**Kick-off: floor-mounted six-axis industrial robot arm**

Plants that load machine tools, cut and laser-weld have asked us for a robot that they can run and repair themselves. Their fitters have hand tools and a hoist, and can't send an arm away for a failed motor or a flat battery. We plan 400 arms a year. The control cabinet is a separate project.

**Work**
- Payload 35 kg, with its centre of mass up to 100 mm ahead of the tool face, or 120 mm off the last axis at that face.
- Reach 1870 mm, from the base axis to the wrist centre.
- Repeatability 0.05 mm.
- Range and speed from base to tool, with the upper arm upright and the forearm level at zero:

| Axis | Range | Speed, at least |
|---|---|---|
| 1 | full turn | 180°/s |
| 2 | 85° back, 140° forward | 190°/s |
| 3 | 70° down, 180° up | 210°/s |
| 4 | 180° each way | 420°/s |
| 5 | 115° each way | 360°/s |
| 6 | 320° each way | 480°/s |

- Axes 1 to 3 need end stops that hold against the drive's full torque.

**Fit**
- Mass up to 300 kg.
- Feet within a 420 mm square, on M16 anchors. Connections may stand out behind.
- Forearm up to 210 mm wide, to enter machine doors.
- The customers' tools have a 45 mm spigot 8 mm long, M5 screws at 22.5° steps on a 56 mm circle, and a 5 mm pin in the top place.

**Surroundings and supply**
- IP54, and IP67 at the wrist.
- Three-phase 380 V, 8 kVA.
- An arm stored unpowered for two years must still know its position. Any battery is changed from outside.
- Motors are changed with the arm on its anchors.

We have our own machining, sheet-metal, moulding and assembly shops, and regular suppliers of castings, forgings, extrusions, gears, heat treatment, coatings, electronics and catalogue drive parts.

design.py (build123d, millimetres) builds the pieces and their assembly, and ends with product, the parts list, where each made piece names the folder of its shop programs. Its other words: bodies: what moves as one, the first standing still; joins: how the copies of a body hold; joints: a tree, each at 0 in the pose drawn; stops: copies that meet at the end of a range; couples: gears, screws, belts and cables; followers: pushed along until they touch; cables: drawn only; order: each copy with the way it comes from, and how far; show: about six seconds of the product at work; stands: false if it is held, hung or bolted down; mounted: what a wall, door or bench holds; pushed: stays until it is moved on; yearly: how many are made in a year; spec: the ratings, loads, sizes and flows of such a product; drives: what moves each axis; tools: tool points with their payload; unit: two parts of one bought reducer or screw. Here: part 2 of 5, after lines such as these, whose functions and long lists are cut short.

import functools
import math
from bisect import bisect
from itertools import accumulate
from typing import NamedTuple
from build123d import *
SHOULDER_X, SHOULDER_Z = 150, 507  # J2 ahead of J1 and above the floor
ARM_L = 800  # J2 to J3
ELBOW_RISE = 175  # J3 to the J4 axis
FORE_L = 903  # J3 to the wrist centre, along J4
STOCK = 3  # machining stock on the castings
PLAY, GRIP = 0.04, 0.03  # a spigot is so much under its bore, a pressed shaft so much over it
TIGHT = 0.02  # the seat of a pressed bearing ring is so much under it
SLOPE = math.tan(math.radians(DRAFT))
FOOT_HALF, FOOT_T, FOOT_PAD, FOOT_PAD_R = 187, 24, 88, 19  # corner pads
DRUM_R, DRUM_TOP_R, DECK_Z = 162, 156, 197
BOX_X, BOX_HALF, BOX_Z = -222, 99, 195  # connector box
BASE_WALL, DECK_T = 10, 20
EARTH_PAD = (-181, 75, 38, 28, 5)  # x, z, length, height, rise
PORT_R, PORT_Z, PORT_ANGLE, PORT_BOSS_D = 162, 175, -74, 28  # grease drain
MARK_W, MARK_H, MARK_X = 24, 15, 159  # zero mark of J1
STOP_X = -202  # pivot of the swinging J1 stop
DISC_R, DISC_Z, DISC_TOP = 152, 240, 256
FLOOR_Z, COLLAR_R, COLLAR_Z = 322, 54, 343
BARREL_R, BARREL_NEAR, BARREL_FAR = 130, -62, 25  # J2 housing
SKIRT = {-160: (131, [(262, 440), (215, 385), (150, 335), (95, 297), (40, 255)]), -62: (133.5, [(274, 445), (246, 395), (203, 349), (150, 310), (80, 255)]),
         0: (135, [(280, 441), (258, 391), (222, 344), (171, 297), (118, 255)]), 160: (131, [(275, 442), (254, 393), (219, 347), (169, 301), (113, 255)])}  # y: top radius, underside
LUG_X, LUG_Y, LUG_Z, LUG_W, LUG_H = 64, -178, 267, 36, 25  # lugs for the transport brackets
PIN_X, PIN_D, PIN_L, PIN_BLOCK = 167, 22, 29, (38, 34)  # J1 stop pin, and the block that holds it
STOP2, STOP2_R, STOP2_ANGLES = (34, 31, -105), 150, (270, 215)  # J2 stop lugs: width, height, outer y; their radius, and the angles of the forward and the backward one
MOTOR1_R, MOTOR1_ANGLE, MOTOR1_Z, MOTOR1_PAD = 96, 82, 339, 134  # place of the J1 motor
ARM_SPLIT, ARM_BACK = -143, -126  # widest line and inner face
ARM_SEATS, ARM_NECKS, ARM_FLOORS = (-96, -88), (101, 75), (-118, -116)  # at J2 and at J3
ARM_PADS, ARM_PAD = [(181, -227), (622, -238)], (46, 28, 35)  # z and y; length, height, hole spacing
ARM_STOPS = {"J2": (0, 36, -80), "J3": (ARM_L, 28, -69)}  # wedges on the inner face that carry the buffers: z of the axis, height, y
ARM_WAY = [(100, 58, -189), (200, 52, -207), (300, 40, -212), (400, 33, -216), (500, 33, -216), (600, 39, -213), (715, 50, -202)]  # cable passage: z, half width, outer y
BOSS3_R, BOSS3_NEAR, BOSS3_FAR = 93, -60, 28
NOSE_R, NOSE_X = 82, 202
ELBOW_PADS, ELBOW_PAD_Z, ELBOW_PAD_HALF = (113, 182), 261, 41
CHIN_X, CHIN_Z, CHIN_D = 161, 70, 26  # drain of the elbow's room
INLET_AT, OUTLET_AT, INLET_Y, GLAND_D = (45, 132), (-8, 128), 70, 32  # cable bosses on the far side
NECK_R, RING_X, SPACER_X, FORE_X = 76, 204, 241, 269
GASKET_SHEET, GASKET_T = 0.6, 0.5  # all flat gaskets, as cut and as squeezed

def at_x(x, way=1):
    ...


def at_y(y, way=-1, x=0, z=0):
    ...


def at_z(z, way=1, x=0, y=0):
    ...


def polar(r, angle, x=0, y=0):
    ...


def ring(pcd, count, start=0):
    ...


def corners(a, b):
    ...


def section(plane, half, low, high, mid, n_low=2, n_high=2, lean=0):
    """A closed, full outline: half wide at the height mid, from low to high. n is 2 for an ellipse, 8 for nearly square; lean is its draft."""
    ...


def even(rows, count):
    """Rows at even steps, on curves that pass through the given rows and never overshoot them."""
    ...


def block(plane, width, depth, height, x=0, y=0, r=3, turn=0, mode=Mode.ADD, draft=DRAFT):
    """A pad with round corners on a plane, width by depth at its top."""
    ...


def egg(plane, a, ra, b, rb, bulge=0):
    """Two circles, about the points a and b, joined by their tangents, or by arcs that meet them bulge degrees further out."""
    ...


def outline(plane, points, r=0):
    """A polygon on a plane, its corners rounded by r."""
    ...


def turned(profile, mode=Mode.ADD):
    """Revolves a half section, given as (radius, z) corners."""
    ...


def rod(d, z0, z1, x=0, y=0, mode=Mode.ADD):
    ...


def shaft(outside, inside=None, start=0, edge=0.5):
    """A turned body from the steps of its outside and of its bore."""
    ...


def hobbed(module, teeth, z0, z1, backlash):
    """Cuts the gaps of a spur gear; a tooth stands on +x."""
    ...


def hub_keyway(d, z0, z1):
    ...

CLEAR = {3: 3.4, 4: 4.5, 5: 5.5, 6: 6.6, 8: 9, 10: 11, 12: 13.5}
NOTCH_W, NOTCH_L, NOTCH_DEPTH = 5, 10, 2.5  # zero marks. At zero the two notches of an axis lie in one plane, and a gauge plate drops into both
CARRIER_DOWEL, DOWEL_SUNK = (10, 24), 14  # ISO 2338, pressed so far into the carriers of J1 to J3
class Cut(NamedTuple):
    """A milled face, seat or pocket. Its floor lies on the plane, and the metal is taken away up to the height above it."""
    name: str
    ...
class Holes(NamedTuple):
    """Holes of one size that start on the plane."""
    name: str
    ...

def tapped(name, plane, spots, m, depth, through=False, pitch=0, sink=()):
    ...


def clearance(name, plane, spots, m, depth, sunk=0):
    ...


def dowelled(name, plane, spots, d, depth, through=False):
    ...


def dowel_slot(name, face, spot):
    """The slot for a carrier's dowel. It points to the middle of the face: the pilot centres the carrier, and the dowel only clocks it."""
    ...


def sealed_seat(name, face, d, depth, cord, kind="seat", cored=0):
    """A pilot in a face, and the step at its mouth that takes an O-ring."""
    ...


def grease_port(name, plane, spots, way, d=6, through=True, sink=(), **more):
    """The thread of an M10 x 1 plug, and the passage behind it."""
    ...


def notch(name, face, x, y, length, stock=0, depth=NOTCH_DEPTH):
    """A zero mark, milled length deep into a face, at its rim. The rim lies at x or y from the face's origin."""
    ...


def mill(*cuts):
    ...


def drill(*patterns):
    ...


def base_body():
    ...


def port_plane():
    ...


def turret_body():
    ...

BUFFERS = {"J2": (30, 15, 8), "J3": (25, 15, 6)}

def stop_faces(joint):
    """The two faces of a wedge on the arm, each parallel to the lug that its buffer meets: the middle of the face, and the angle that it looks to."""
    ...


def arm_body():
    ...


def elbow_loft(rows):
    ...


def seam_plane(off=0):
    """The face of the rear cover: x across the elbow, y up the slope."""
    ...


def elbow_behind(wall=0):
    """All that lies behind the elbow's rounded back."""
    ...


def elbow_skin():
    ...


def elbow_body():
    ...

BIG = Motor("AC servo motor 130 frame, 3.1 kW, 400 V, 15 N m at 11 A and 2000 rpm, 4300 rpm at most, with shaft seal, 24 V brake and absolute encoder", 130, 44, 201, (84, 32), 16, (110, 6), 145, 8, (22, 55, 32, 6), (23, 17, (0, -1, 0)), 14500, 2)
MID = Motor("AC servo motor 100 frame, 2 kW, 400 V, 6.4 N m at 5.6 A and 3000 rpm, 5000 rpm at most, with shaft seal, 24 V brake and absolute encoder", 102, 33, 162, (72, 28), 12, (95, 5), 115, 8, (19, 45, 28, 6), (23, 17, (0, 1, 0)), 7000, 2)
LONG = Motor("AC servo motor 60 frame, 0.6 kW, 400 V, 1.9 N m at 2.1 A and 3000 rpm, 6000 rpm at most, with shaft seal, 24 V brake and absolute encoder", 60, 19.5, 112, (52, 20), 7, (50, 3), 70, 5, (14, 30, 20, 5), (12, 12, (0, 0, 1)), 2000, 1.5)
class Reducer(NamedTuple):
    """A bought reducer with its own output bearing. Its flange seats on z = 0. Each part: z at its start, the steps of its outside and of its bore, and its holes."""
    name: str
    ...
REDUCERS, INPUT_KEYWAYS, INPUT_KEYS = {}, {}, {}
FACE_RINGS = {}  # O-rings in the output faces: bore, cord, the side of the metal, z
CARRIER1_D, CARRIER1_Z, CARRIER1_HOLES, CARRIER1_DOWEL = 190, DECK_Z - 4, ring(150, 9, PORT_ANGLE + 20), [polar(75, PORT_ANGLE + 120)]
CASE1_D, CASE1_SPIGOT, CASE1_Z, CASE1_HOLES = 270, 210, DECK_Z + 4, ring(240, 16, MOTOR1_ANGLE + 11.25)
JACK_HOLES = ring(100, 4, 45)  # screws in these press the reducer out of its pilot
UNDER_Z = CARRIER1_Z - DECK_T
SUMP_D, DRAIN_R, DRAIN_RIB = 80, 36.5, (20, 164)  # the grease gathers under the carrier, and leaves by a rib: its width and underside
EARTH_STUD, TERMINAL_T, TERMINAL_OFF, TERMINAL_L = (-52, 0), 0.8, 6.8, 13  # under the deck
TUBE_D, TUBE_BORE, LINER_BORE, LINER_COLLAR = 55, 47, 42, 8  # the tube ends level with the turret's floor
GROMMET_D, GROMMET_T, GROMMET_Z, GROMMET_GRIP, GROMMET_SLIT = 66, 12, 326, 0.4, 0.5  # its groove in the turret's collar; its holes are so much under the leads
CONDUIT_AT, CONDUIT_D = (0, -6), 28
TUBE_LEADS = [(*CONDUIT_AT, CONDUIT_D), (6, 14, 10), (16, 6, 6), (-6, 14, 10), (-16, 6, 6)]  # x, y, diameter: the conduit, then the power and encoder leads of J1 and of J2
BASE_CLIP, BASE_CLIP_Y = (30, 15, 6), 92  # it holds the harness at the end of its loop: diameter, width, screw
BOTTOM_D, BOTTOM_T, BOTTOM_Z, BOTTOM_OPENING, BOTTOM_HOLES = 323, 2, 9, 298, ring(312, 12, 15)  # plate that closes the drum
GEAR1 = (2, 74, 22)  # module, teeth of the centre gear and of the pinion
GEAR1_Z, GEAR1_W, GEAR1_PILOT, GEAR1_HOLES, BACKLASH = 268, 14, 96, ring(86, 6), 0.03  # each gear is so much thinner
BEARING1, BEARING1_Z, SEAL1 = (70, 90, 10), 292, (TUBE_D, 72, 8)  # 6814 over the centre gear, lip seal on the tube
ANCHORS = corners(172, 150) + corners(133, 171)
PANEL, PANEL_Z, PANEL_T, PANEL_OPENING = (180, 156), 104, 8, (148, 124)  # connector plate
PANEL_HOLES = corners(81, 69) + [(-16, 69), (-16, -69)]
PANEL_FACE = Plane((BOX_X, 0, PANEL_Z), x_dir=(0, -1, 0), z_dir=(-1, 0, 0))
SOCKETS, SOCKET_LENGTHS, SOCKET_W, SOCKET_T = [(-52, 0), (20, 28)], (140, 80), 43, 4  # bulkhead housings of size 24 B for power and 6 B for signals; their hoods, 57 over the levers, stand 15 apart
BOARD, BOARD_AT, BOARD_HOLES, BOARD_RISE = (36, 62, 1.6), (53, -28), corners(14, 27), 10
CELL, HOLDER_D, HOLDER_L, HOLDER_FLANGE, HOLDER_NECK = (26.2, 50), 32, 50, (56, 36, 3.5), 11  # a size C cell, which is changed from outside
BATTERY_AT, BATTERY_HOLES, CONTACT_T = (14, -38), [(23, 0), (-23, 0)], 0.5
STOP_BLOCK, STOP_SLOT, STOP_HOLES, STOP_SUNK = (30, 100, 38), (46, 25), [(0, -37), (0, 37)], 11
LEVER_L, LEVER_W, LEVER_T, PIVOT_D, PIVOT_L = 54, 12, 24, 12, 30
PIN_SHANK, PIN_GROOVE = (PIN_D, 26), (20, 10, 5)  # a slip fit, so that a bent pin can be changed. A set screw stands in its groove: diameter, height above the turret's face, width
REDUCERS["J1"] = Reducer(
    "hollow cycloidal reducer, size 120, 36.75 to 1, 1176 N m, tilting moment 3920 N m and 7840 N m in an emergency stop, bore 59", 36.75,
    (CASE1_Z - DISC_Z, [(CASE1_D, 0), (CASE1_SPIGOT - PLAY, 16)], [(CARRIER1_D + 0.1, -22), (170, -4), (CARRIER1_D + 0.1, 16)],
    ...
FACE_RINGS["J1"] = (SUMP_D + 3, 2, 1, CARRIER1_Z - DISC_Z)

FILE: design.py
BASE_CUTS = [
    *(Cut("foot", at_z(0, -1, x, y), (FOOT_PAD + 6, FOOT_PAD + 6, 10), STOCK + 1, "face") for x, y in corners(FOOT_HALF - FOOT_PAD / 2, FOOT_HALF - FOOT_PAD / 2)),
    Cut("bottom plate seat", at_z(BOTTOM_Z, -1), BOTTOM_D + 1, BOTTOM_Z, cored=BOTTOM_OPENING - 10),
    Cut("deck", at_z(DECK_Z), 296, STOCK + 1, "face", cored=46),
    Cut("stop seat", at_z(DECK_Z, 1, STOP_X), (42, 114, 3), STOCK + 1, "face"),
    Cut("carrier pilot", at_z(CARRIER1_Z), CARRIER1_D, 4, "seat", cored=46, mouth=4),
    dowel_slot("J1 dowel slot", at_z(CARRIER1_Z), *CARRIER1_DOWEL),
    Cut("cable tube seat", at_z(UNDER_Z - STOCK - 1), TUBE_D, DECK_T + STOCK + 1, "through", cored=46, mouth=DECK_T + STOCK + 1),
    Cut("connector face", PANEL_FACE, (2 * BOX_HALF + 14, 2 * PANEL_Z - 4, 2), STOCK + 3, "side"),
    Cut("drain face", port_plane(), (PORT_BOSS_D + 6, PORT_BOSS_D + 6, 2), STOCK, "side"),
    notch("J1 zero mark", at_z(DECK_Z), MARK_X, 0, MARK_H + 3),
]
BASE_HOLES = [
    Holes("anchor holes for M16", at_z(FOOT_T), ANCHORS, 17.5, FOOT_T, through=True),
    clearance("carrier screws", at_z(UNDER_Z, -1), [(x, -y) for x, y in CARRIER1_HOLES], 12, DECK_T, STOCK + 1),
    tapped("jacking screws", at_z(CARRIER1_Z), JACK_HOLES, 8, DECK_T + STOCK, True),
    tapped("bottom plate screws", at_z(BOTTOM_Z, -1), BOTTOM_HOLES, 4, 9),
    tapped("stop screws", at_z(DECK_Z, 1, STOP_X), [*STOP_HOLES, (0, 0)], 10, 19),
    tapped("connector plate screws", PANEL_FACE, PANEL_HOLES, 5, 9),
    tapped("earth screws", at_y(-BOX_HALF - EARTH_PAD[4], -1, *EARTH_PAD[:2]), [(-12.5, 0), (12.5, 0)], 5, 7),
    tapped("earth stud", at_z(UNDER_Z, -1, *EARTH_STUD), [(0, 0)], 5, 9, sink=(19, STOCK + 1)),
    tapped("harness clip", at_z(UNDER_Z - STOCK, -1, 0, BASE_CLIP_Y), [(0, 0)], BASE_CLIP[2], 12),
    tapped("gauge screws", at_x(MARK_X), [(y, DECK_Z - 10) for y in (-7.5, 7.5)], 3, 6),
    Holes("sump outlet", at_z(CARRIER1_Z), [polar(DRAIN_R, PORT_ANGLE)], 5, CARRIER1_Z - PORT_Z),
    *grease_port("grease drain", port_plane(), [(0, 0)], PORT_R - DRAIN_R, 9, False, point=0.3),
]


@functools.cache
def base_room():
    """The hollow of the drum, open to the floor, and that of the connector box, open to the rear."""
    with BuildPart() as room:
        turned([(0, -40), (DRUM_R - BASE_WALL - 6, -40), (DRUM_R - BASE_WALL - 3, FOOT_T), (DRUM_TOP_R - BASE_WALL - 1, UNDER_Z - 22), (DRUM_TOP_R - BASE_WALL - 22, UNDER_Z + 5), (98, UNDER_Z + 5),
                (90, UNDER_Z - STOCK), (24, UNDER_Z - STOCK), (23, DECK_Z + 30), (0, DECK_Z + 30)])
        block(at_z(UNDER_Z + 10, -1) * Rot(0, 0, -PORT_ANGLE), 126, DRAIN_RIB[0], UNDER_Z + 10 - DRAIN_RIB[1], x=92, mode=Mode.SUBTRACT, draft=8)
        block(at_z(UNDER_Z + 10, -1, 0, BASE_CLIP_Y + 10), 24, 44, 10 + STOCK, mode=Mode.SUBTRACT, draft=8)  # pad of the harness clip
        block(PANEL_FACE.offset(-120), *PANEL_OPENING, 160, r=8, draft=0)
        block(PANEL_FACE.offset(-120) * Pos(0, -6), 2 * BOX_HALF - 24, 142, 104, r=12, draft=0)
    return room.part


def make_base():
    with BuildPart() as base:
        add(base_body())
        add(base_room(), mode=Mode.SUBTRACT)
        mill(*BASE_CUTS)
        drill(*BASE_HOLES)
    return base.part


TUBE_L = FLOOR_Z - UNDER_Z
TUBE = ([(TUBE_D + 3 * GRIP, DECK_T), (TUBE_D + 3, DECK_T + 5), (TUBE_D, TUBE_L - 6), (TUBE_D, TUBE_L, TUBE_D - 4)], [(TUBE_BORE, TUBE_L)])  # its end leads into the seal, DIN 3760
LINER_L = LINER_COLLAR + TUBE_L
LINER = ([(TUBE_D - 1, LINER_COLLAR), (TUBE_BORE + 0.08, LINER_COLLAR + 20), (TUBE_BORE + 0.08, LINER_COLLAR + 24, TUBE_BORE - 0.2), (TUBE_BORE - 0.2, LINER_L)], [(LINER_BORE + 8, 4, LINER_BORE + 2), (LINER_BORE + 2, 10, LINER_BORE), (LINER_BORE, LINER_L)])
STOP_PIN = ([(PIN_D - PLAY, PIN_L + PIN_SHANK[1] - 2)], None)
CENTRE_GEAR = ([(GEAR1[0] * (GEAR1[1] + 2), GEAR1_W), (76, BEARING1_Z - GEAR1_Z), (BEARING1[0] + 0.01, BEARING1_Z + BEARING1[2] - GEAR1_Z)], [(GEAR1_PILOT, 3), (60, BEARING1_Z + BEARING1[2] - GEAR1_Z)])
CENTRE_GEAR_HOLES = clearance("sleeve screws", at_z(GEAR1_W), GEAR1_HOLES, 5, GEAR1_W - 3)
PINION1_L = MOTOR1_Z - BIG.pilot[1] - 1 - GEAR1_Z + 2
PINION1 = ([(38, PINION1_L - GEAR1_W - 4), (GEAR1[0] * (GEAR1[2] + 2), PINION1_L)], [(BIG.shaft[0] + 0.02, PINION1_L)])


def make_cable_tube():
    with BuildPart() as tube:
        shaft(*TUBE)
    return tube.part


def make_tube_liner():
    """The leads turn in it, and swing out over its bell mouth."""
    with BuildPart() as liner:
        shaft(*LINER)
    return liner.part


def grommet_outline():
    with BuildSketch() as grommet:
        Circle(GROMMET_D / 2 + 0.3)
        for x, y, d in TUBE_LEADS:
            with Locations(Pos(x, y) * Rot(0, 0, math.degrees(math.atan2(y, x)))):
                Circle((d - GROMMET_GRIP) / 2, mode=Mode.SUBTRACT)
                Rectangle(GROMMET_D, GROMMET_SLIT, align=(Align.MIN, Align.CENTER), mode=Mode.SUBTRACT)
    return grommet.sketch


def make_cable_grommet():
    """It is slit to go over the finished harness, and clamps it to the turret. The twist of J1 spreads from here over the loop in the base."""
    with BuildPart() as grommet:
        extrude(grommet_outline(), amount=GROMMET_T)
    return grommet.part


def bottom_outline(gasket=False):
    with BuildSketch() as bottom:
        Circle(BOTTOM_D / 2)
        with Locations(*BOTTOM_HOLES):
            Circle(CLEAR[4] / 2, mode=Mode.SUBTRACT)
        if gasket:
            Circle(BOTTOM_OPENING / 2, mode=Mode.SUBTRACT)
    return bottom.sketch


def make_bottom_plate():
    with BuildPart() as plate:
        extrude(bottom_outline(), amount=BOTTOM_T)
    return plate.part


def make_bottom_gasket():
    with BuildPart() as gasket:
        extrude(bottom_outline(True), amount=GASKET_SHEET)
    return gasket.part


def make_stop_pin():
    with BuildPart() as pin:
        shaft(*STOP_PIN, edge=1)
        d, z, width = PIN_GROOVE
        turned([(r, PIN_L + z + side * width / 2) for r, side in ((d / 2, -1), (PIN_D, -1), (PIN_D, 1), (d / 2, 1))], Mode.SUBTRACT)
    return pin.part


def make_centre_gear():
    with BuildPart() as gear:
        shaft(*CENTRE_GEAR)
        hobbed(*GEAR1[:2], 0, GEAR1_W, BACKLASH)
        drill(CENTRE_GEAR_HOLES)
    return gear.part


def make_waist_pinion():
    with BuildPart() as pinion:
        shaft(*PINION1)
        hobbed(GEAR1[0], GEAR1[2], PINION1[0][0][1], PINION1_L, BACKLASH)
        hub_keyway(BIG.shaft[0], 0, PINION1_L)
    return pinion.part


STOP_BLOCK_CUTS = [Cut("lever slot", at_z(STOP_SLOT[1], -1), (STOP_BLOCK[0] + 30, STOP_SLOT[0], 9), STOP_SLOT[1])]
STOP_BLOCK_HOLES = [clearance("block screws", at_z(STOP_BLOCK[2] - STOP_SUNK), STOP_HOLES, 10, STOP_BLOCK[2] - STOP_SUNK, STOP_SUNK),
                    Holes("pivot", at_z(PIVOT_L + 0.2), [(0, 0)], PIVOT_D + 0.2, PIVOT_L + 0.2 - STOP_SLOT[1], through=True, sink=(19, STOP_BLOCK[2] - PIVOT_L - 0.2))]
LEVER_HOLE = dowelled("pivot", at_z(LEVER_T), [(0, 0)], PIVOT_D + 0.05, LEVER_T, True)


def make_stop_block():
    with BuildPart() as bridge:
        with BuildSketch():
            RectangleRounded(*STOP_BLOCK[:2], 3)
        extrude(amount=STOP_BLOCK[2])
        mill(*STOP_BLOCK_CUTS)
        drill(*STOP_BLOCK_HOLES)
    return bridge.part


def lever_outline():
    return egg(Plane.XY, (0, 0), PIVOT_D - 1, (LEVER_L - LEVER_W / 2, 0), LEVER_W / 2)


def make_stop_lever():
    with BuildPart() as lever:
        extrude(lever_outline(), amount=LEVER_T, dir=(0, 0, 1))
        drill(LEVER_HOLE)
    return lever.part


def make_pivot_screw():
    """ISO 7379 shoulder screw 12 x 30, M10."""
    with BuildPart() as screw:
        shaft([(10, 0), (PIVOT_D - 0.02, PIVOT_L + 0.2), (18, PIVOT_L + 9.2)], start=-16)
        with BuildSketch(at_z(PIVOT_L + 9.2)):
            RegularPolygon(3, 6, major_radius=False)
        extrude(amount=-5, mode=Mode.SUBTRACT)
    return screw.part


def spread(centres, spots):
    return [(x + u, y + v) for x, y in centres for u, v in spots]


def socket_holes(length):
    return corners(16, length / 2 - 5)


def socket_opening(length):
    return (35, length - 28, 3)


PANEL_DRILLED = [tapped("connector screws", at_z(PANEL_T), [spot for at, length in zip(SOCKETS, SOCKET_LENGTHS) for spot in spread([at], socket_holes(length))], 4, PANEL_T, True),
                 tapped("board screws", at_z(0, -1), [(x, -y) for x, y in spread([BOARD_AT], BOARD_HOLES)], 3, 5.5),
                 tapped("battery screws", at_z(PANEL_T), spread([BATTERY_AT], BATTERY_HOLES), 3, 5.5),
                 clearance("plate screws", at_z(PANEL_T), PANEL_HOLES, 5, PANEL_T)]


def panel_outline(gasket=False):
    with BuildSketch() as panel:
        RectangleRounded(*PANEL, 6)
        if gasket:
            RectangleRounded(*PANEL_OPENING, 8, mode=Mode.SUBTRACT)
            with Locations(*PANEL_HOLES):
                Circle(CLEAR[5] / 2, mode=Mode.SUBTRACT)
        else:
            for at, length in zip(SOCKETS, SOCKET_LENGTHS):
                with Locations(at):
                    RectangleRounded(*socket_opening(length), mode=Mode.SUBTRACT)
            with Locations(BATTERY_AT):
                Circle(HOLDER_D / 2 + 0.25, mode=Mode.SUBTRACT)
    return panel.sketch


def make_connector_plate():
    with BuildPart() as plate:
        extrude(panel_outline(), amount=PANEL_T)
        drill(*PANEL_DRILLED)
    return plate.part


def make_connector_gasket():
    with BuildPart() as gasket:
        extrude(panel_outline(True), amount=GASKET_SHEET)
    return gasket.part


def make_connector(length, power):
    """Heavy-duty bulkhead housing, with its insert and the pins for the hood's levers. The power insert has a module for each motor."""
    with BuildPart() as connector:
        block(at_z(0), SOCKET_W, length, SOCKET_T, r=4, draft=0)
        block(at_z(SOCKET_T), SOCKET_W - 2, length - 20, 21, r=5, draft=0)
        with Locations(*(Pos(0, y, 14) * Rot(0, 90, 0) for y in ((-37, 37) if power else (0,)))):
            Cylinder(3, SOCKET_W + 4)
        block(at_z(25, -1), 34, length - 29, 12, r=2, draft=0, mode=Mode.SUBTRACT)
        block(at_z(0, -1), 34, length - 35, 14, r=2, draft=0)
        with BuildSketch(at_z(13)):
            if power:
                with GridLocations(0, 14.6, 1, 6):
                    with Locations((-9, 2), (0, 2), (9, 2)):
                        Circle(2)
                    with Locations((-12, -4), (-4, -4), (4, -4), (12, -4)):
                        Circle(0.8)
            else:
                with GridLocations(6, 5.5, 4, 6):
                    Circle(0.8)
        extrude(amount=9)
        drill(clearance("screws", at_z(SOCKET_T), socket_holes(length), 4, SOCKET_T))
    return connector.part


def make_flange_gasket(length):
    with BuildPart() as gasket:
        with BuildSketch():
            RectangleRounded(SOCKET_W, length, 4)
            RectangleRounded(*socket_opening(length), mode=Mode.SUBTRACT)
            with Locations(*socket_holes(length)):
                Circle(CLEAR[4] / 2, mode=Mode.SUBTRACT)
        extrude(amount=GASKET_SHEET)
    return gasket.part


def make_battery_board():
    with BuildPart() as board:
        with BuildSketch():
            Rectangle(*BOARD[:2])
            with Locations(*BOARD_HOLES):
                Circle(1.6, mode=Mode.SUBTRACT)
        extrude(amount=BOARD[2])
    return board.part


def make_ring_terminal():
    """For 2.5 mm2 and M5, its barrel bent upright."""
    with BuildPart() as terminal:
        shaft([(9.5, TERMINAL_T)], [(5.3, TERMINAL_T)], edge=0)
        block(at_z(0), 3.4, 4, TERMINAL_T, x=-5.3, r=0.3, draft=0)
        block(at_z(0), TERMINAL_T, 4, 8, x=-TERMINAL_OFF, r=0.3, draft=0)
        rod(4, 7, TERMINAL_L, -TERMINAL_OFF)
    return terminal.part


def make_battery_holder():
    """Sealed panel holder; its contact spring is drawn as a stud, its gasket as part of the flange, and the strip from its rim to the plus lead as part of the barrel"""
    with BuildPart() as holder:
        block(at_z(0), *HOLDER_FLANGE, r=12, draft=0)
        shaft([(HOLDER_D, HOLDER_NECK)], [(0, 3 - HOLDER_L), (CELL[0] + 0.8, HOLDER_NECK)], -HOLDER_L, 0)
        rod(CELL[0] + 0.8, 0, HOLDER_NECK, mode=Mode.SUBTRACT)
        rod(10, 3 - HOLDER_L, HOLDER_NECK - CELL[1])
        drill(clearance("screws", at_z(HOLDER_FLANGE[2]), BATTERY_HOLES, 3, HOLDER_FLANGE[2]))
    return holder.part


def make_battery_cap():
    with BuildPart() as cap:
        shaft([(HOLDER_D + 5, HOLDER_NECK + 4)], [(HOLDER_D, HOLDER_NECK + CONTACT_T), (0, HOLDER_NECK + 4)], HOLDER_FLANGE[2] + 1)
    return cap.part


def make_battery_contact():
    """The plate in the cap, which joins the cell's plus end to the holder's rim."""
    with BuildPart() as contact:
        rod(HOLDER_D, HOLDER_NECK, HOLDER_NECK + CONTACT_T)
    return contact.part


def make_battery():
    with BuildPart() as battery:
        shaft([(CELL[0], CELL[1] - 1.5), (7, CELL[1])])
    return battery.part


# ================================================================ turret and shoulder (J2)
MOTOR1_AT = polar(MOTOR1_R, MOTOR1_ANGLE)
CASE2_D, CASE2_SPIGOT, CASE2_T, CASE2_HOLES = 254, 208, 14, ring(232, 16)
CARRIER2_D, CARRIER2_Z, CARRIER2_DOWEL = 184, BARREL_NEAR - ARM_SEATS[0] + 3, [(0, 58)]
CARRIER2_HOLES = [polar(80, rib + step) for rib in (30, 150, 270) for step in (20, 40, 60, 80, 100)]
INPUT2_Z, INPUT2_TOP = BARREL_NEAR - BARREL_FAR + BIG.pilot[1] + 1, 20  # the input gear, from the motor's shoulder to its end screw
GREASE_PORTS = [(-58, -66), (62, -72), (-72, 52)]  # in the floor
SHOULDER, MOTOR2_FACE = at_y(BARREL_NEAR, -1, SHOULDER_X, SHOULDER_Z), at_y(BARREL_FAR, 1, SHOULDER_X, SHOULDER_Z)

REDUCERS["J2"] = Reducer(
    "cycloidal reducer, size 160, 121 to 1, 1600 N m, with its input gear", 121,
    (-50, [(CASE2_SPIGOT - PLAY, 0), (CASE2_D, CASE2_T), (CASE2_SPIGOT, 32)], [(CARRIER2_D + 0.1, -26), (164, 2), (CARRIER2_D + 0.1, 32)], [clearance("case", at_z(CASE2_T), CASE2_HOLES, 10, CASE2_T)]),
    (-50, [(CARRIER2_D - PLAY, -26.05), (163.9, 2.05), (CARRIER2_D - PLAY, CARRIER2_Z)], [(40.1, -25), (26.1, INPUT2_TOP), (60, CARRIER2_Z)],
     [tapped("carrier", at_z(CARRIER2_Z), CARRIER2_HOLES, 10, 21), dowelled("dowel", at_z(CARRIER2_Z), CARRIER2_DOWEL, CARRIER_DOWEL[0], DOWEL_SUNK)]),
    (INPUT2_Z, [(40, -26), (26, INPUT2_TOP)], [(BIG.shaft[0] + 0.02, INPUT2_Z + BIG.shaft[1] - BIG.pilot[1]), (CLEAR[6], INPUT2_TOP)], []),
    (CASE2_SPIGOT, 3, 1), (7500, 14000, 550))
FACE_RINGS["J2"] = (65, 2, -1, CARRIER2_Z)
INPUT_KEYWAYS["J2"] = (BIG.shaft[0], INPUT2_Z, INPUT2_Z + BIG.shaft[1] - BIG.pilot[1])

TURRET_CUTS = [
    Cut("J1 case face", at_z(DISC_Z, -1), 380, 6, "face", cored=CASE1_SPIGOT - 2 * STOCK),
    Cut("J1 case pilot", at_z(DISC_Z + 18, -1), CASE1_SPIGOT, 18, "seat", cored=CASE1_SPIGOT - 12, mouth=18),
    Cut("centre gear bearing", at_z(BEARING1_Z + BEARING1[2], -1), BEARING1[1], 14, "seat", cored=50, mouth=BEARING1[2] + 2),  # the outer ring slides in
    Cut("bearing relief", at_z(BEARING1_Z + BEARING1[2] + 2, -1), BEARING1[1] - 8, 2, cored=50),
    Cut("tube seal", at_z(BEARING1_Z + BEARING1[2] + 12, -1), SEAL1[1], 10, "seat", cored=50, mouth=10),
    Cut("tube passage", at_z(COLLAR_Z + 4, -1), TUBE_D + 3, 33, "through", cored=50),
    Cut("grommet groove", at_z(GROMMET_Z), GROMMET_D, GROMMET_T, "back", cored=TUBE_D + 3),
    notch("J1 zero mark", at_z(DISC_Z, -1), PIN_X + PIN_BLOCK[0] / 2, 0, DISC_TOP - DISC_Z + 1),
    notch("J2 zero mark", SHOULDER, 0, SKIRT[BARREL_NEAR][0], NOTCH_L, STOCK + 1),
    Cut("J1 motor face", at_z(MOTOR1_Z, 1, MOTOR1_AT[0], MOTOR1_AT[1] + 4), (MOTOR1_PAD + 14, BIG.size + 10, 3), 7, "side"),
    *sealed_seat("J1 motor pilot", at_z(MOTOR1_Z, 1, *MOTOR1_AT), BIG.pilot[0], 7, BIG.cord),
    Cut("pinion passage", at_z(FLOOR_Z - 2, 1, *MOTOR1_AT), 52, 12, "through"),
    Cut("J2 case face", SHOULDER, 2 * BARREL_R + 4, STOCK + 1, cored=CASE2_SPIGOT - 2 * STOCK),
    Cut("J2 case pilot", SHOULDER.offset(-52), CASE2_SPIGOT, 52, "seat", cored=CASE2_SPIGOT - 16, mouth=52),
    Cut("J2 motor face", MOTOR2_FACE, 190, STOCK + 1, cored=BIG.pilot[0] - 8),
    *sealed_seat("J2 motor pilot", MOTOR2_FACE, BIG.pilot[0], BARREL_FAR, BIG.cord, "through", BIG.pilot[0] - 8),
]
TURRET_HOLES = [
    tapped("J1 case screws", at_z(DISC_Z, -1), [(x, -y) for x, y in CASE1_HOLES], 10, 20),
    dowelled("stop pin", at_z(DISC_Z, -1), [(PIN_X, 0)], *PIN_SHANK),
    tapped("J1 motor screws", at_z(MOTOR1_Z, 1, *MOTOR1_AT), BIG.holes, 8, 16),
    tapped("J2 case screws", SHOULDER, CASE2_HOLES, 10, 19),
    *(tapped(f"{side} transport lugs", at_y(-way * LUG_Y, way, 0, LUG_Z), [(-LUG_X, 0), (LUG_X, 0)], 10, 18) for side, way in (("near", -1), ("far", 1))),
    tapped("J2 motor screws", MOTOR2_FACE, BIG.holes, 8, 16),
    *grease_port("J2 grease ports", MOTOR2_FACE, ring(164, 2, 90), BARREL_FAR + 3),
    tapped("stop pin screw", at_y(PIN_BLOCK[1] / 2, 1, PIN_X, DISC_Z + PIN_GROOVE[1]), [(0, 0)], 4, (PIN_BLOCK[1] - PIN_GROOVE[0]) / 2, True),
    tapped("grease ports", at_z(FLOOR_Z), GREASE_PORTS, 10, 24, True, 1),
]


@functools.cache
def turret_rooms():
    """The chamber of the J1 gears, and that of the J2 reducer."""
    r1, r2, pilot = CASE1_SPIGOT / 2 - STOCK, CASE2_SPIGOT / 2 - STOCK, BIG.pilot[0] / 2 - STOCK
    with BuildPart() as waist:
        turned([(0, DISC_Z - 45), (r1, DISC_Z - 45), (r1, 298), (r1 - 5, 303), (62, 303), (55, BEARING1_Z - 2), (26, BEARING1_Z - 2), (26, COLLAR_Z + 25), (0, COLLAR_Z + 25)])
        rod(53, DISC_Z + 21, FLOOR_Z, *MOTOR1_AT)
    with BuildPart() as shoulder:
        turned([(0, 95), (r2 - 1, 95), (r2, 65), (r2, 13), (r2 - 6, 7), (r2 - 10, 3), (pilot + 8, 3), (pilot, -7), (pilot, -28), (pilot - 1, -60), (0, -60)])
    return waist.part, at_y(0, -1, SHOULDER_X, SHOULDER_Z) * shoulder.part

def make_turret():
    with BuildPart() as turret:
        add(turret_body())
        add(turret_rooms(), mode=Mode.SUBTRACT)
        mill(*TURRET_CUTS)
        drill(*TURRET_HOLES)
    return turret.part


# ================================================================ upper arm and J3
CASE3_D, CASE3_SPIGOT, CASE3_T, CASE3_HOLES = 178, 142, 10, ring(160, 14)
CARRIER3_D, CARRIER3_Z, CARRIER3_DOWEL = 128, BOSS3_NEAR - ARM_SEATS[1] + 3, [(0, 47)]
CARRIER3_HOLES = [polar(r, middle + step) for middle in (32.5, 147.5, 270) for r, steps in ((55, (-27, 0, 27)), (38, (-16, 16))) for step in steps]
INPUT3_Z, INPUT3_TOP = BOSS3_NEAR - BOSS3_FAR + MID.pilot[1] + 1, 14
CLAMP_HOLES = [(side * x, z) for x, z in ((27, 116), (30, ARM_L - 80)) for side in (-1, 1)]  # they hold the casting on the mill, and drain both recesses
TIES_Z, TIE_SPAN, TIE_STRAP, CONDUIT_Y = (250, 550), 32, (4.8, 1.3), ARM_BACK - 23.4  # two ties hold the conduit against the inner wall of the passage
SPOT = 2  # depth of the spot faces under the screws

REDUCERS["J3"] = Reducer(
    "cycloidal reducer, size 60, 121 to 1, 600 N m, with its input gear", 121,
    (-38, [(CASE3_SPIGOT - PLAY, 0), (CASE3_D, CASE3_T), (CASE3_SPIGOT, 26)], [(CARRIER3_D + 0.1, -20), (112, 2), (CARRIER3_D + 0.1, 26)], [clearance("case", at_z(CASE3_T), CASE3_HOLES, 8, CASE3_T)]),
    (-38, [(CARRIER3_D - PLAY, -20.05), (111.9, 2.05), (CARRIER3_D - PLAY, CARRIER3_Z)], [(34.1, -33), (22.1, INPUT3_TOP), (44, CARRIER3_Z)],
     [tapped("carrier", at_z(CARRIER3_Z), CARRIER3_HOLES, 8, 19), dowelled("dowel", at_z(CARRIER3_Z), CARRIER3_DOWEL, CARRIER_DOWEL[0], DOWEL_SUNK)]),
    (INPUT3_Z, [(34, -34), (22, INPUT3_TOP)], [(MID.shaft[0] + 0.02, INPUT3_Z + MID.shaft[1] - MID.pilot[1]), (CLEAR[6], INPUT3_TOP)], []),
    (CASE3_SPIGOT, 2, 1), (2800, 5600, 350))
FACE_RINGS["J3"] = (50, 2, -1, CARRIER3_Z)
INPUT_KEYWAYS["J3"] = (MID.shaft[0], INPUT3_Z, INPUT3_Z + MID.shaft[1] - MID.pilot[1])


def buffer_planes(joint):
    """The seats of the two buffers, on the drafted faces of their wedge."""
    below = BUFFERS[joint][0] / 2 + 0.5
    seats = [(polar(below * SLOPE, looks, *middle), polar(1, looks)) for middle, looks in stop_faces(joint)]
    return [Plane((x, ARM_STOPS[joint][2] - below, z), x_dir=(-v, 0, u), z_dir=(u, SLOPE, v)) for (x, z), (u, v) in seats]


ARM_CUTS = [
    Cut("J2 face", at_y(ARM_SEATS[0], 1), 2 * ARM_NECKS[0] + 6, STOCK + 1),
    Cut("J2 pilot", at_y(ARM_SEATS[0] - 3, 1), CARRIER2_D, 3, "seat", mouth=3),
    Cut("J3 face", at_y(ARM_SEATS[1], 1, 0, ARM_L), 2 * ARM_NECKS[1] + 6, STOCK + 1),
    Cut("J3 pilot", at_y(ARM_SEATS[1] - 3, 1, 0, ARM_L), CARRIER3_D, 3, "seat", mouth=3),
    Cut("J2 zero mark", at_y(ARM_STOPS["J2"][2] - NOTCH_DEPTH, 1, 0, STOP2_R), (NOTCH_W, ARM_STOPS["J2"][1] + 14, NOTCH_W / 2 - 0.1), NOTCH_DEPTH + 1),
    notch("J3 zero mark", at_y(ARM_SEATS[1], 1, 0, ARM_L), ARM_NECKS[1], 0, NOTCH_L),
]
ARM_CUTS += [dowel_slot("J2 dowel slot", ARM_CUTS[1].plane, *CARRIER2_DOWEL), dowel_slot("J3 dowel slot", ARM_CUTS[3].plane, *CARRIER3_DOWEL)]
ARM_HOLES = [
    clearance("J2 screws", at_y(ARM_FLOORS[0] + SPOT), CARRIER2_HOLES, 10, ARM_SEATS[0] - 3 - ARM_FLOORS[0] - SPOT, SPOT),
    clearance("J3 screws", at_y(ARM_FLOORS[1] + SPOT, -1, 0, ARM_L), CARRIER3_HOLES, 8, ARM_SEATS[1] - 3 - ARM_FLOORS[1] - SPOT, SPOT),
    Holes("clamping holes", at_y(ARM_BACK, 1), CLAMP_HOLES, 6.5, ARM_BACK - ARM_SPLIT, through=True),
    Holes("cable ties", at_y(ARM_BACK, 1), [(way * TIE_SPAN / 2, z) for z in TIES_Z for way in (-1, 1)], 6.5, 12, through=True),
    *(tapped(f"accessory pad {k + 1}", at_y(y, -1, 0, z), [(-ARM_PAD[2] / 2, 0), (ARM_PAD[2] / 2, 0)], 6, 10) for k, (z, y) in enumerate(ARM_PADS)),
    *(tapped(f"{joint} buffer {k + 1}", seat, [(0, 0)], m, 1.5 * m + 1) for joint, (_, _, m) in BUFFERS.items() for k, seat in enumerate(buffer_planes(joint))),
]


@functools.cache
def arm_room():
    """The cable passage from one recess to the other."""
    return Solid.make_loft([section(at_z(z), half, y, ARM_BACK - 9, ARM_SPLIT - 6, 3, 4) for z, half, y in even(ARM_WAY, 12)])


@functools.cache
def make_cable_tie():
    """Drawn shut round the conduit and the wall, with its head on the inner face of the arm."""
    (width, thickness), r = TIE_STRAP, CONDUIT_D / 2
    with BuildPart() as tie:
        with BuildSketch():
            for grow, mode in ((thickness, Mode.ADD), (0, Mode.SUBTRACT)):
                with Locations((0, CONDUIT_Y)):
                    Circle(r + grow, mode=mode)
                    Rectangle(2 * (r + grow), ARM_BACK - CONDUIT_Y + grow, align=(Align.CENTER, Align.MIN), mode=mode)
        extrude(amount=width / 2, both=True)
        block(at_y(ARM_BACK, 1), 7, 8, 5.5, r=1, draft=0)
    return tie.part


def make_upper_arm():
    with BuildPart() as arm:
        add(arm_body())
        add(arm_room(), mode=Mode.SUBTRACT)
        mill(*ARM_CUTS)
        drill(*ARM_HOLES)
    return arm.part


# ================================================================ elbow and J4
SEAT4_X, CASE4_D, CASE4_BODY, CASE4_T, CASE4_HOLES = 183, 147, 115, 11, ring(132, 12, 15)
OUTPUT4_D, OUTPUT4_X, OUTPUT4_HOLES, OUTPUT4_DOWEL = 97, 210, ring(60, 6), [(0, 30)]
BEARING4, SHOULDERS4, SEAL4 = (80, 120, 16), (90, 111), (28, 40, 7)  # crossed roller bearing in the nose ring, the shoulders of its rings, and the lip seal on the sleeve
INNER_NIP, OUTER_NIP = 0.1, 0.15  # the hub's journal and the nose ring's seat are so much shorter than this bearing, so that their screws clamp its rings
BACK4_X, INPUT4_X, INPUT4_D, INPUT4_HOLES, BORE4 = 155, 148, 46, ring(38, 6), 30
GEAR4, GEAR4_W = (1.5, 38, 30), 12  # module, teeth of the gear and of the pinion
MOTOR4_X, MOTOR4_DROP = 110, GEAR4[0] * (GEAR4[1] + GEAR4[2]) / 2
GEAR_CASE_L, GEAR_CASE_R, GEAR_CASE_BORE, GEAR_CASE_HOLES = BACK4_X - MOTOR4_X, 45, 64, [(39, 0), (22, 32), (-22, 32), (-39, 0)]
SLEEVE_D, SLEEVE_BORE, SLEEVE_COLLAR, SLEEVE_SCREW = 28, 23, (34, 3), 21.5  # a screw at this radius holds the collar under its washer
SPIGOT_CORD = 1.5
GEAR_CASE_PORTS = [(-24, 11), (24, 11)]  # one takes the grease, the other lets it out
FITTING_RISE, FITTING_L, FITTING_TURN = 26, 40, -125  # the conduit's elbow fitting: height of its mouth, its reach and its direction
FITTING_LEADS = {"J3": [(-7, -7, 8), (-9, 1, 5.5)], "J4": [(-7, 9, 6), (0, 12, 5)], "J5": [(3, -8, 6), (0, 5, 5)], "J6": [(10, -3, 6), (8, 6, 5)]}  # power and encoder lead in its insert: x, z, diameter
ELBOW_ROOM = [(-75, 86, 205, 44, 4), (-30, 85, 235, 51, 4), (30, 85, 249, 59, 4), (100, 86, 249, 66, 3.2), (135, 87, 249, 68, 2.9), (BACK4_X + 5, 88, 248, 68, 2.7)]  # as ELBOW_ROWS
HATCH, HATCH_HOLES, HATCH_ENDS, HATCH_SEAT = ((0, 16), 38, (0, 108), 50), [(s * u, v) for u, v in ((46, 8), (53, 62), (59, 116), (26, 162)) for s in (1, -1)], (-34, 173), 4.5
HATCH_BAYS, HATCH_BAY_R = [(-24, -14), (24, -14)], 10  # they let a driver reach the lower screws of the J4 motor

REDUCERS["J4"] = Reducer(
    "strain wave reducer, hollow high-torque unit 32, 50 to 1, 99 N m, bore 30", 50,
    (BACK4_X - SEAT4_X - 3, [(GEAR_CASE_BORE - PLAY, BACK4_X - SEAT4_X), (CASE4_BODY - PLAY, 0), (CASE4_D, CASE4_T), (CASE4_BODY - PLAY, 22)], [(INPUT4_D + 0.1, -10), (OUTPUT4_D + 0.1, 4), (104.1, 14), (OUTPUT4_D + 0.1, 22)],
     [clearance("case", at_z(CASE4_T), CASE4_HOLES, 5, CASE4_T), tapped("gear case", at_z(BACK4_X - SEAT4_X, -1), [(x, -y) for x, y in GEAR_CASE_HOLES], 5, 12)]),
    (-9.9, [(OUTPUT4_D - PLAY, 4.05), (104, 13.95), (OUTPUT4_D - PLAY, 23), (SHOULDERS4[0], OUTPUT4_X - SEAT4_X)], [(INPUT4_D + 0.1, -6), (60.1, 6), (38.1, OUTPUT4_X - SEAT4_X)],
     [tapped("output", at_z(OUTPUT4_X - SEAT4_X), OUTPUT4_HOLES, 8, 14), dowelled("dowel", at_z(OUTPUT4_X - SEAT4_X), OUTPUT4_DOWEL, 6, 11)]),
    (INPUT4_X - SEAT4_X, [(INPUT4_D - PLAY, -5.95), (60, 5.95), (38, 24)], [(BORE4, 24)], [tapped("gear", at_z(INPUT4_X - SEAT4_X, -1), INPUT4_HOLES, 4, 10)]),
    (CASE4_BODY, 2, 1), (2200, 1100, 450))
FACE_RINGS["J4"] = (43, 1.5, -1, OUTPUT4_X - SEAT4_X)


def on_j4(x, way=1):
    return Plane((x, 0, ELBOW_RISE), x_dir=(0, way, 0), z_dir=(way, 0, 0))


ELBOW_CUTS = [
    Cut("J3 case face", at_y(BOSS3_NEAR), CASE3_D + 4, 10, cored=CASE3_SPIGOT - 2 * STOCK),
    Cut("J3 case pilot", at_y(BOSS3_NEAR + 40), CASE3_SPIGOT, 40, "seat", cored=CASE3_SPIGOT - 14, mouth=40),
    notch("J3 zero mark", at_y(BOSS3_NEAR), -BOSS3_R, 0, NOTCH_L, STOCK + 1),
    Cut("J3 motor face", at_y(BOSS3_FAR, 1), 150, STOCK + 1, cored=MID.pilot[0] - 8),
    *sealed_seat("J3 motor pilot", at_y(BOSS3_FAR, 1), MID.pilot[0], BOSS3_FAR - 6, MID.cord, "through", MID.pilot[0] - 8),
    Cut("conduit boss", at_y(INLET_Y, 1, *INLET_AT), 52, 3),
    Cut("gland boss", at_y(INLET_Y, 1, *OUTLET_AT), GLAND_D + 16, 3),
    Cut("conduit hole", at_y(44, 1, *INLET_AT), 32, INLET_Y - 44, "through"),
    Cut("nose", on_j4(NOSE_X), 2 * NOSE_R + 8, STOCK + 1, "face", cored=CASE4_D - 8),
    Cut("J4 flange recess", on_j4(SEAT4_X), CASE4_D + 2, NOSE_X - SEAT4_X, cored=CASE4_BODY - 2 * STOCK),
    Cut("J4 pilot", on_j4(BACK4_X + 3), CASE4_BODY, SEAT4_X - BACK4_X - 3, "through", cored=CASE4_BODY - 2 * STOCK, mouth=SEAT4_X - BACK4_X - 3),
    Cut("cover face", Plane(seam_plane() * Pos(0, sum(HATCH_ENDS) / 2)), (160, 260, 3), STOCK + 1, "face"),
]
ELBOW_HOLES = [
    tapped("J3 case screws", at_y(BOSS3_NEAR), CASE3_HOLES, 8, 17),
    tapped("J3 motor screws", at_y(BOSS3_FAR, 1), MID.holes, 8, 16),
    tapped("conduit fitting screws", at_y(INLET_Y, 1, *INLET_AT), ring(39, 2, FITTING_TURN + 90), 3, 16, True),
    tapped("cable gland", at_y(INLET_Y, 1, *OUTLET_AT), [(0, 0)], GLAND_D, 26, True, 1.5),
    tapped("J4 case screws", on_j4(SEAT4_X), CASE4_HOLES, 5, 13),
    tapped("cover screws", seam_plane(), HATCH_HOLES, 5, 9),
    tapped("accessory pads", at_z(ELBOW_PAD_Z), [(x, y) for x in ELBOW_PADS for y in (-31, 31)], 6, 7),
    *grease_port("J3 grease ports", at_y(BOSS3_FAR, 1), ring(122, 2, 90), 36, through=False),
    *grease_port("drain", at_z(CHIN_Z, -1, CHIN_X), [(0, 0)], 28, 8, False, (20, 2)),
]


def hatch(z, grow=0):
    a, ra, b, rb = HATCH
    return egg(at_z(z), a, ra + grow, b, rb + grow)


def hatch_opening():
    with BuildSketch() as opening:
        add(hatch(0))
        with Locations(*HATCH_BAYS):
            Circle(HATCH_BAY_R)
    return opening.sketch.face()


@functools.cache
def elbow_rooms():
    """The room of the J4 drive, open to the cover and the nose, and that of the J3 reducer."""
    r3, pilot, r4 = CASE3_SPIGOT / 2 - STOCK, MID.pilot[0] / 2 - STOCK, CASE4_BODY / 2 - STOCK
    with BuildPart() as barrel:
        add(elbow_loft(ELBOW_ROOM))
        split(bisect_by=seam_plane(-14), keep=Keep.BOTTOM)
        extrude(seam_plane(-20) * hatch_opening(), amount=55, dir=seam_plane().z_dir)
        for way in (-1, 1):  # draft on its print
            split(bisect_by=Plane(seam_plane(33) * Rot(0, 2 * way, 0)), keep=Keep.BOTTOM)
        add(on_j4(0) * Solid.revolve(outline(Plane.XZ, [(0, BACK4_X), (r4, BACK4_X), (r4, SEAT4_X + STOCK), (CASE4_D / 2 - 2, SEAT4_X + STOCK), (CASE4_D / 2 - 2, NOSE_X + 40), (0, NOSE_X + 42)]), 360, Axis.Z))
    with BuildPart() as boss3:
        turned([(0, 95), (r3 - 1, 95), (r3, 65), (r3, 23), (r3 - 5, 17), (r3 - 7, -2), (r3 - 11, -6), (pilot + 5, -6), (pilot, -12), (pilot, -31), (pilot - 1, -60), (0, -60)])
    return barrel.part, at_y(0) * boss3.part


def make_elbow_housing():
    with BuildPart() as elbow:
        add(elbow_body())
        add(elbow_rooms(), mode=Mode.SUBTRACT)
        mill(*ELBOW_CUTS)
        drill(*ELBOW_HOLES)
    return elbow.part


def hatch_blank(z):
    """The elbow's skin beyond a plane over the cover's face, in that face's coordinates."""
    with BuildPart() as blank:
        add(seam_plane().location.inverse() * elbow_skin())
        split(bisect_by=at_z(z), keep=Keep.TOP)
        for v, way in zip(HATCH_ENDS, (-1, 1)):
            split(bisect_by=Plane((0, v, 0), z_dir=(0, way, 0.05)), keep=Keep.BOTTOM)
    return blank.part


ELBOW_COVER_CUTS = [Cut("joint face", at_z(GASKET_T, -1, 0, sum(HATCH_ENDS) / 2), (160, 224, 3), STOCK + 1, "face")]
ELBOW_COVER_HOLES = [clearance("cover screws", at_z(HATCH_SEAT), HATCH_HOLES, 5, HATCH_SEAT - GASKET_T, 24)]


@functools.cache
def elbow_cover_room():
    with BuildPart() as room:
        loft([hatch(0), hatch(30, -2)])
        loft([hatch(-20, -1), hatch(0)])
        add(seam_plane().location.inverse() * elbow_behind(5), mode=Mode.SUBTRACT)
    return room.part


@functools.cache
def elbow_cover_body():
    with BuildPart() as cover:
        add(hatch_blank(GASKET_T))
        extrude(faces().sort_by(Axis.Z)[0], amount=2)
    return cover.part


def make_elbow_cover():
    with BuildPart() as cover:
        add(elbow_cover_body())
        add(elbow_cover_room(), mode=Mode.SUBTRACT)
        mill(*ELBOW_COVER_CUTS)
        drill(*ELBOW_COVER_HOLES)
    return cover.part


def elbow_gasket_outline():
    with BuildSketch() as gasket:
        add(Pos(0, 0, -GASKET_T) * hatch_blank(GASKET_T).faces().sort_by(Axis.Z)[0])
        add(hatch_opening(), mode=Mode.SUBTRACT)
        with Locations(*HATCH_HOLES):
            Circle(CLEAR[5] / 2, mode=Mode.SUBTRACT)
    return gasket.sketch


def make_elbow_gasket():
    with BuildPart() as gasket:
        extrude(elbow_gasket_outline(), amount=GASKET_SHEET, dir=(0, 0, 1))
    return gasket.part


def gear_case_outline():
    with BuildSketch() as case:
        Circle(GEAR_CASE_R)
        with Locations((0, -MOTOR4_DROP + 10)):
            RectangleRounded(LONG.size + 2, LONG.size + 22, 7)
        fillet(vertices().filter_by(lambda v: abs(math.hypot(v.X, v.Y) - GEAR_CASE_R) < 0.01 and v.Y < -20), 12)
    return case.sketch


GEAR_CASE_CUTS = [
    *sealed_seat("gear chamber", at_z(GEAR_CASE_L), GEAR_CASE_BORE, 27, SPIGOT_CORD),
    Cut("sleeve seat", at_z(GEAR_CASE_L - 26, -1), SLEEVE_D, GEAR_CASE_L - 26, "through", mouth=GEAR_CASE_L - 26 - SLEEVE_COLLAR[1]),
    Cut("sleeve collar", at_z(SLEEVE_COLLAR[1], -1), SLEEVE_COLLAR[0] + 0.4, SLEEVE_COLLAR[1], cored=SLEEVE_D),
    *sealed_seat("motor pilot", at_z(0, -1, 0, -MOTOR4_DROP), LONG.pilot[0], GEAR_CASE_L - 4, LONG.cord),
]
GEAR_CASE_DRILLED = [clearance("reducer screws", at_z(GEAR_CASE_L), GEAR_CASE_HOLES, 5, GEAR_CASE_L), tapped("motor screws", at_z(0, -1, 0, -MOTOR4_DROP), LONG.holes, 5, 11),
                     tapped("sleeve screw", at_z(0, -1, 0, SLEEVE_SCREW), [(0, 0)], 4, 9), tapped("grease ports", at_z(0, -1), [(x, -y) for x, y in GEAR_CASE_PORTS], 10, GEAR_CASE_L - 27, True, 1)]


def make_gear_case():
    with BuildPart() as case:
        extrude(gear_case_outline(), amount=GEAR_CASE_L)
        mill(*GEAR_CASE_CUTS)
        drill(*GEAR_CASE_DRILLED)
    return case.part


ROLL_GEAR = ([(GEAR4[0] * (GEAR4[1] + 2), GEAR4_W + 2)], [(BORE4, GEAR4_W), (INPUT4_D, GEAR4_W + 2)])
ROLL_GEAR_HOLES = clearance("input screws", at_z(0, -1), INPUT4_HOLES, 4, GEAR4_W)
PINION4_L, PINION4_SEAT = INPUT4_X - MOTOR4_X - LONG.pilot[1] - 1, LONG.shaft[1] - LONG.pilot[1] - 0.5
PINION4 = ([(28, PINION4_L - GEAR4_W - 1), (GEAR4[0] * (GEAR4[2] + 2), PINION4_L)], [(LONG.shaft[0] + 0.02, PINION4_SEAT), (22, PINION4_L)])
SLEEVE_L = FORE_X - MOTOR4_X - 9
SLEEVE = ([SLEEVE_COLLAR, (SLEEVE_D + 0.08, SLEEVE_L - 5), (SLEEVE_D + 0.08, SLEEVE_L, SLEEVE_D - 3)], [(SLEEVE_BORE, SLEEVE_L)])  # its end leads into the seal


def make_roll_gear():
    with BuildPart() as gear:
        shaft(*ROLL_GEAR)
        hobbed(*GEAR4[:2], 0, GEAR4_W + 2, BACKLASH)
        drill(ROLL_GEAR_HOLES)
    return gear.part


def make_roll_pinion():
    with BuildPart() as pinion:
        shaft(*PINION4)
        hobbed(GEAR4[0], GEAR4[2], PINION4[0][0][1], PINION4_L, BACKLASH)
        hub_keyway(LONG.shaft[0], 0, PINION4_SEAT)
    return pinion.part


def make_cable_sleeve():
    with BuildPart() as sleeve:
        shaft(*SLEEVE)
    return sleeve.part


def make_conduit_fitting():
    """The insert in its spigot clamps the leads to the elbow. It opens to go over the finished harness, and is drawn shut"""
    with BuildPart() as fitting:
        rod(46, 0, 4)
        rod(31.8, -6, 4)
        rod(32.5, 4, FITTING_RISE)
        with Locations((0, 0, FITTING_RISE)):
            Sphere(18)
            Cylinder(17.5, FITTING_L, rotation=(0, 90, 0), align=(Align.CENTER, Align.CENTER, Align.MIN))
            Sphere(14.8, mode=Mode.SUBTRACT)
            Cylinder(14.3, FITTING_L, rotation=(0, 90, 0), align=(Align.CENTER, Align.CENTER, Align.MIN), mode=Mode.SUBTRACT)
        rod(28.4, 6, FITTING_RISE, mode=Mode.SUBTRACT)
        for x, z, d in (lead for pair in FITTING_LEADS.values() for lead in pair):
            rod(d, -6, 6, *polar(math.hypot(x, z), math.degrees(math.atan2(z, -x)) - FITTING_TURN), mode=Mode.SUBTRACT)
        drill(clearance("screws", at_z(4), ring(39, 2, 90), 3, 4, 45))
    return fitting.part


def make_cable_gland():
    """Its halves close round the leads of J3 behind their plugs, and a slit insert clamps them. It is drawn in one piece"""
    with BuildPart() as gland:
        rod(GLAND_D, -10, 0)
        with BuildSketch():
            RegularPolygon(18, 6, major_radius=False)
        extrude(amount=16)
        shaft([(GLAND_D + 1, 25)], start=16, edge=2)
        rod(GLAND_D - 4.5, -10, 14, mode=Mode.SUBTRACT)
        for _, z, d in FITTING_LEADS["J3"]:
            rod(d, 14, 25, 0, z + 3, Mode.SUBTRACT)
    return gland.part


RING4_X, RETAINER_T, RETAINER_D = SEAT4_X + CASE4_T, 6, 143
RING4_L, RETAINER_Z = SPACER_X - 0.5 - RING4_X, OUTPUT4_X + BEARING4[2] - RING4_X
RING4_FLOOR = RETAINER_Z - OUTER_NIP
RING4 = ([(CASE4_D, RING_X - RING4_X), (2 * NECK_R, RING4_L)], [(CASE4_BODY, 12), (SHOULDERS4[1], OUTPUT4_X - RING4_X), (BEARING4[1], RING4_FLOOR), (RETAINER_D, RING4_L)])
RING4_CUT, RING4_HOLES = notch("J4 zero mark", at_z(RING4_L), 0, NECK_R, 8), clearance("case screws", at_z(RING4_FLOOR), CASE4_HOLES, 5, RING4_FLOOR)
RETAINER, RETAINER_HOLES = ([(RETAINER_D - 0.3, RETAINER_T)], [(SHOULDERS4[1], RETAINER_T)]), clearance("case screws", at_z(RETAINER_T), CASE4_HOLES, 5, RETAINER_T)


def make_nose_ring():
    with BuildPart() as nose:
        shaft(*RING4)
        mill(RING4_CUT)
        drill(RING4_HOLES)
    return nose.part


def make_bearing_retainer():
    with BuildPart() as retainer:
        shaft(*RETAINER)
        drill(RETAINER_HOLES)
    return retainer.part


# ================================================================ forearm
NECK_PILOT, NECK_BORE, NECK_HOLES, NECK_DOWEL, NECK_WALL, NECK_WASHER = 54, 48, ring(72, 6, 30), [(44, 0)], 18, (10.5, 20, 2)
ACCESS = (22, 10, 10)  # the neck screws go in and are tightened through the root of the fork; its plugs: thread, length, socket
HUB_D, HUB_PLAY, HUB_X, HUB_WEB = 100, 0.1, OUTPUT4_X + INNER_NIP, 22
SPACER_L, SPACER_WEB, SPACER_LIP = FORE_X - SPACER_X, 14, 3  # the lip runs in the nose ring, and keeps dirt off the bearing's seal
HUB_L, HUB_JOURNAL = FORE_X - SPACER_WEB - HUB_X, BEARING4[2] - INNER_NIP
HUB = ([(BEARING4[0] - TIGHT / 2, HUB_JOURNAL), (SHOULDERS4[0], HUB_JOURNAL + 2), (HUB_D - HUB_PLAY, HUB_L)], [(SEAL4[1], SEAL4[2] + 1), (SLEEVE_D + 4, HUB_L)])
HUB_HOLES = [clearance("reducer screws", at_z(HUB_WEB), OUTPUT4_HOLES, 8, HUB_WEB, HUB_L - HUB_WEB), tapped("neck screws", at_z(HUB_L), NECK_HOLES, 10, 18),
             dowelled("neck dowel", at_z(HUB_L), NECK_DOWEL, 6, 12), dowelled("reducer dowel", at_z(0, -1), [(x, -y) for x, y in OUTPUT4_DOWEL], 6, 10)]
SPACER_TOP = SPACER_LIP + SPACER_L
SPACER = ([(RETAINER_D - 1, SPACER_LIP), (2 * NECK_R, SPACER_TOP), (NECK_PILOT - PLAY, SPACER_TOP + 4)], [(HUB_D, SPACER_TOP - SPACER_WEB), (NECK_BORE - 4, SPACER_TOP + 4)])
SPACER_CUT = notch("J4 zero mark", at_z(SPACER_LIP, -1), 0, -NECK_R, 8)
SPACER_HOLES = [clearance("neck screws", at_z(SPACER_TOP - SPACER_WEB, -1), NECK_HOLES, 10, SPACER_WEB), dowelled("dowel", at_z(SPACER_TOP - SPACER_WEB, -1), NECK_DOWEL, 6, SPACER_WEB, True)]


def make_forearm_hub():
    with BuildPart() as hub:
        shaft(*HUB)
        drill(*HUB_HOLES)
    return hub.part


def make_forearm_spacer():
    with BuildPart() as spacer:
        shaft(*SPACER)
        mill(SPACER_CUT)
        drill(*SPACER_HOLES)
    return spacer.part


BELT_PITCH, BELT_W, BELT_Y, MOTOR_TEETH = 5, 9, 80.5, 20  # HTD 5M; its round teeth are drawn with straight flanks
BELTS = {"J5": (160, 22), "J6": (120, 24)}  # teeth of the belt and of the driven pulley
PULLEY_W = 12  # over the flanges


def pitch_radius(teeth):
    return teeth * BELT_PITCH / 2 / math.pi


def belt_span(joint):
    """The distance between the pulleys, and the slant of the belt's runs."""
    teeth, driven = BELTS[joint]
    r1, r2, span = pitch_radius(MOTOR_TEETH), pitch_radius(driven), 300
    for _ in range(5):
        slant = math.asin((r1 - r2) / span)
        span = (teeth * BELT_PITCH - r1 * (math.pi + 2 * slant) - r2 * (math.pi - 2 * slant)) / 2 / math.cos(slant)
    return span, slant


MOTOR_X = {joint: FORE_L - belt_span(joint)[0] for joint in BELTS}
LEDGE_Y, BAY, BAY_X, WINDOW_H = 56, (280, 92), 605, 66  # the seats of the motor plates
PLATE, PLATE_SLOTS, PLATE_EYES = (84, 90, 5), corners(25, 38), [(-34, 0), (34, 0)]  # the plate also leads the motor's heat into the casting
SLACKEN, TAKE_UP = 14, 3  # its travel toward the wrist, to slip the belt over the flanges, and away from it. A spring balance in its eye sets the tension
PLATE_SCREWS = [(x + (SLACKEN - TAKE_UP) / 2, y) for x, y in PLATE_SLOTS]
FORE_CLIP, FORE_CLIP_AT = (15, 12, 5), (488, 39)  # it holds the wrist leads on the near seat, beyond their loop: diameter, width, screw; x and z
CHEEK_BORE, CHEEK_SEAT, CHEEK_RECESS, CHEEK_HOLES = 86, 61, 103, ring(94, 12, 15)
CHEEK_POCKET = (730, 842, 64)  # from, to, floor
COVER_PITCH, COVER_SEAT = 105, 75.5
COVER_HOLES = [(440 + COVER_PITCH * k, z) for k in range(5) for z in (-51, 51)] + [(FORE_L + 56, 0)]
FORE_ROOM = [(FORE_X + NECK_WALL + STOCK, 67, 67, 2), (340, 64, 70, 2.4), (385, 60, 73, 3.2), (420, 57, 66, 4), (455, 55, 62, 4.6), (490, 55, 50, 6), (520, 55, 46, 6)]  # as FORE_ROWS
SIDES = {"near": (-1, "J5"), "far": (1, "J6")}


def side_spots(way, spots):
    return [(-way * x, z) for x, z in spots]
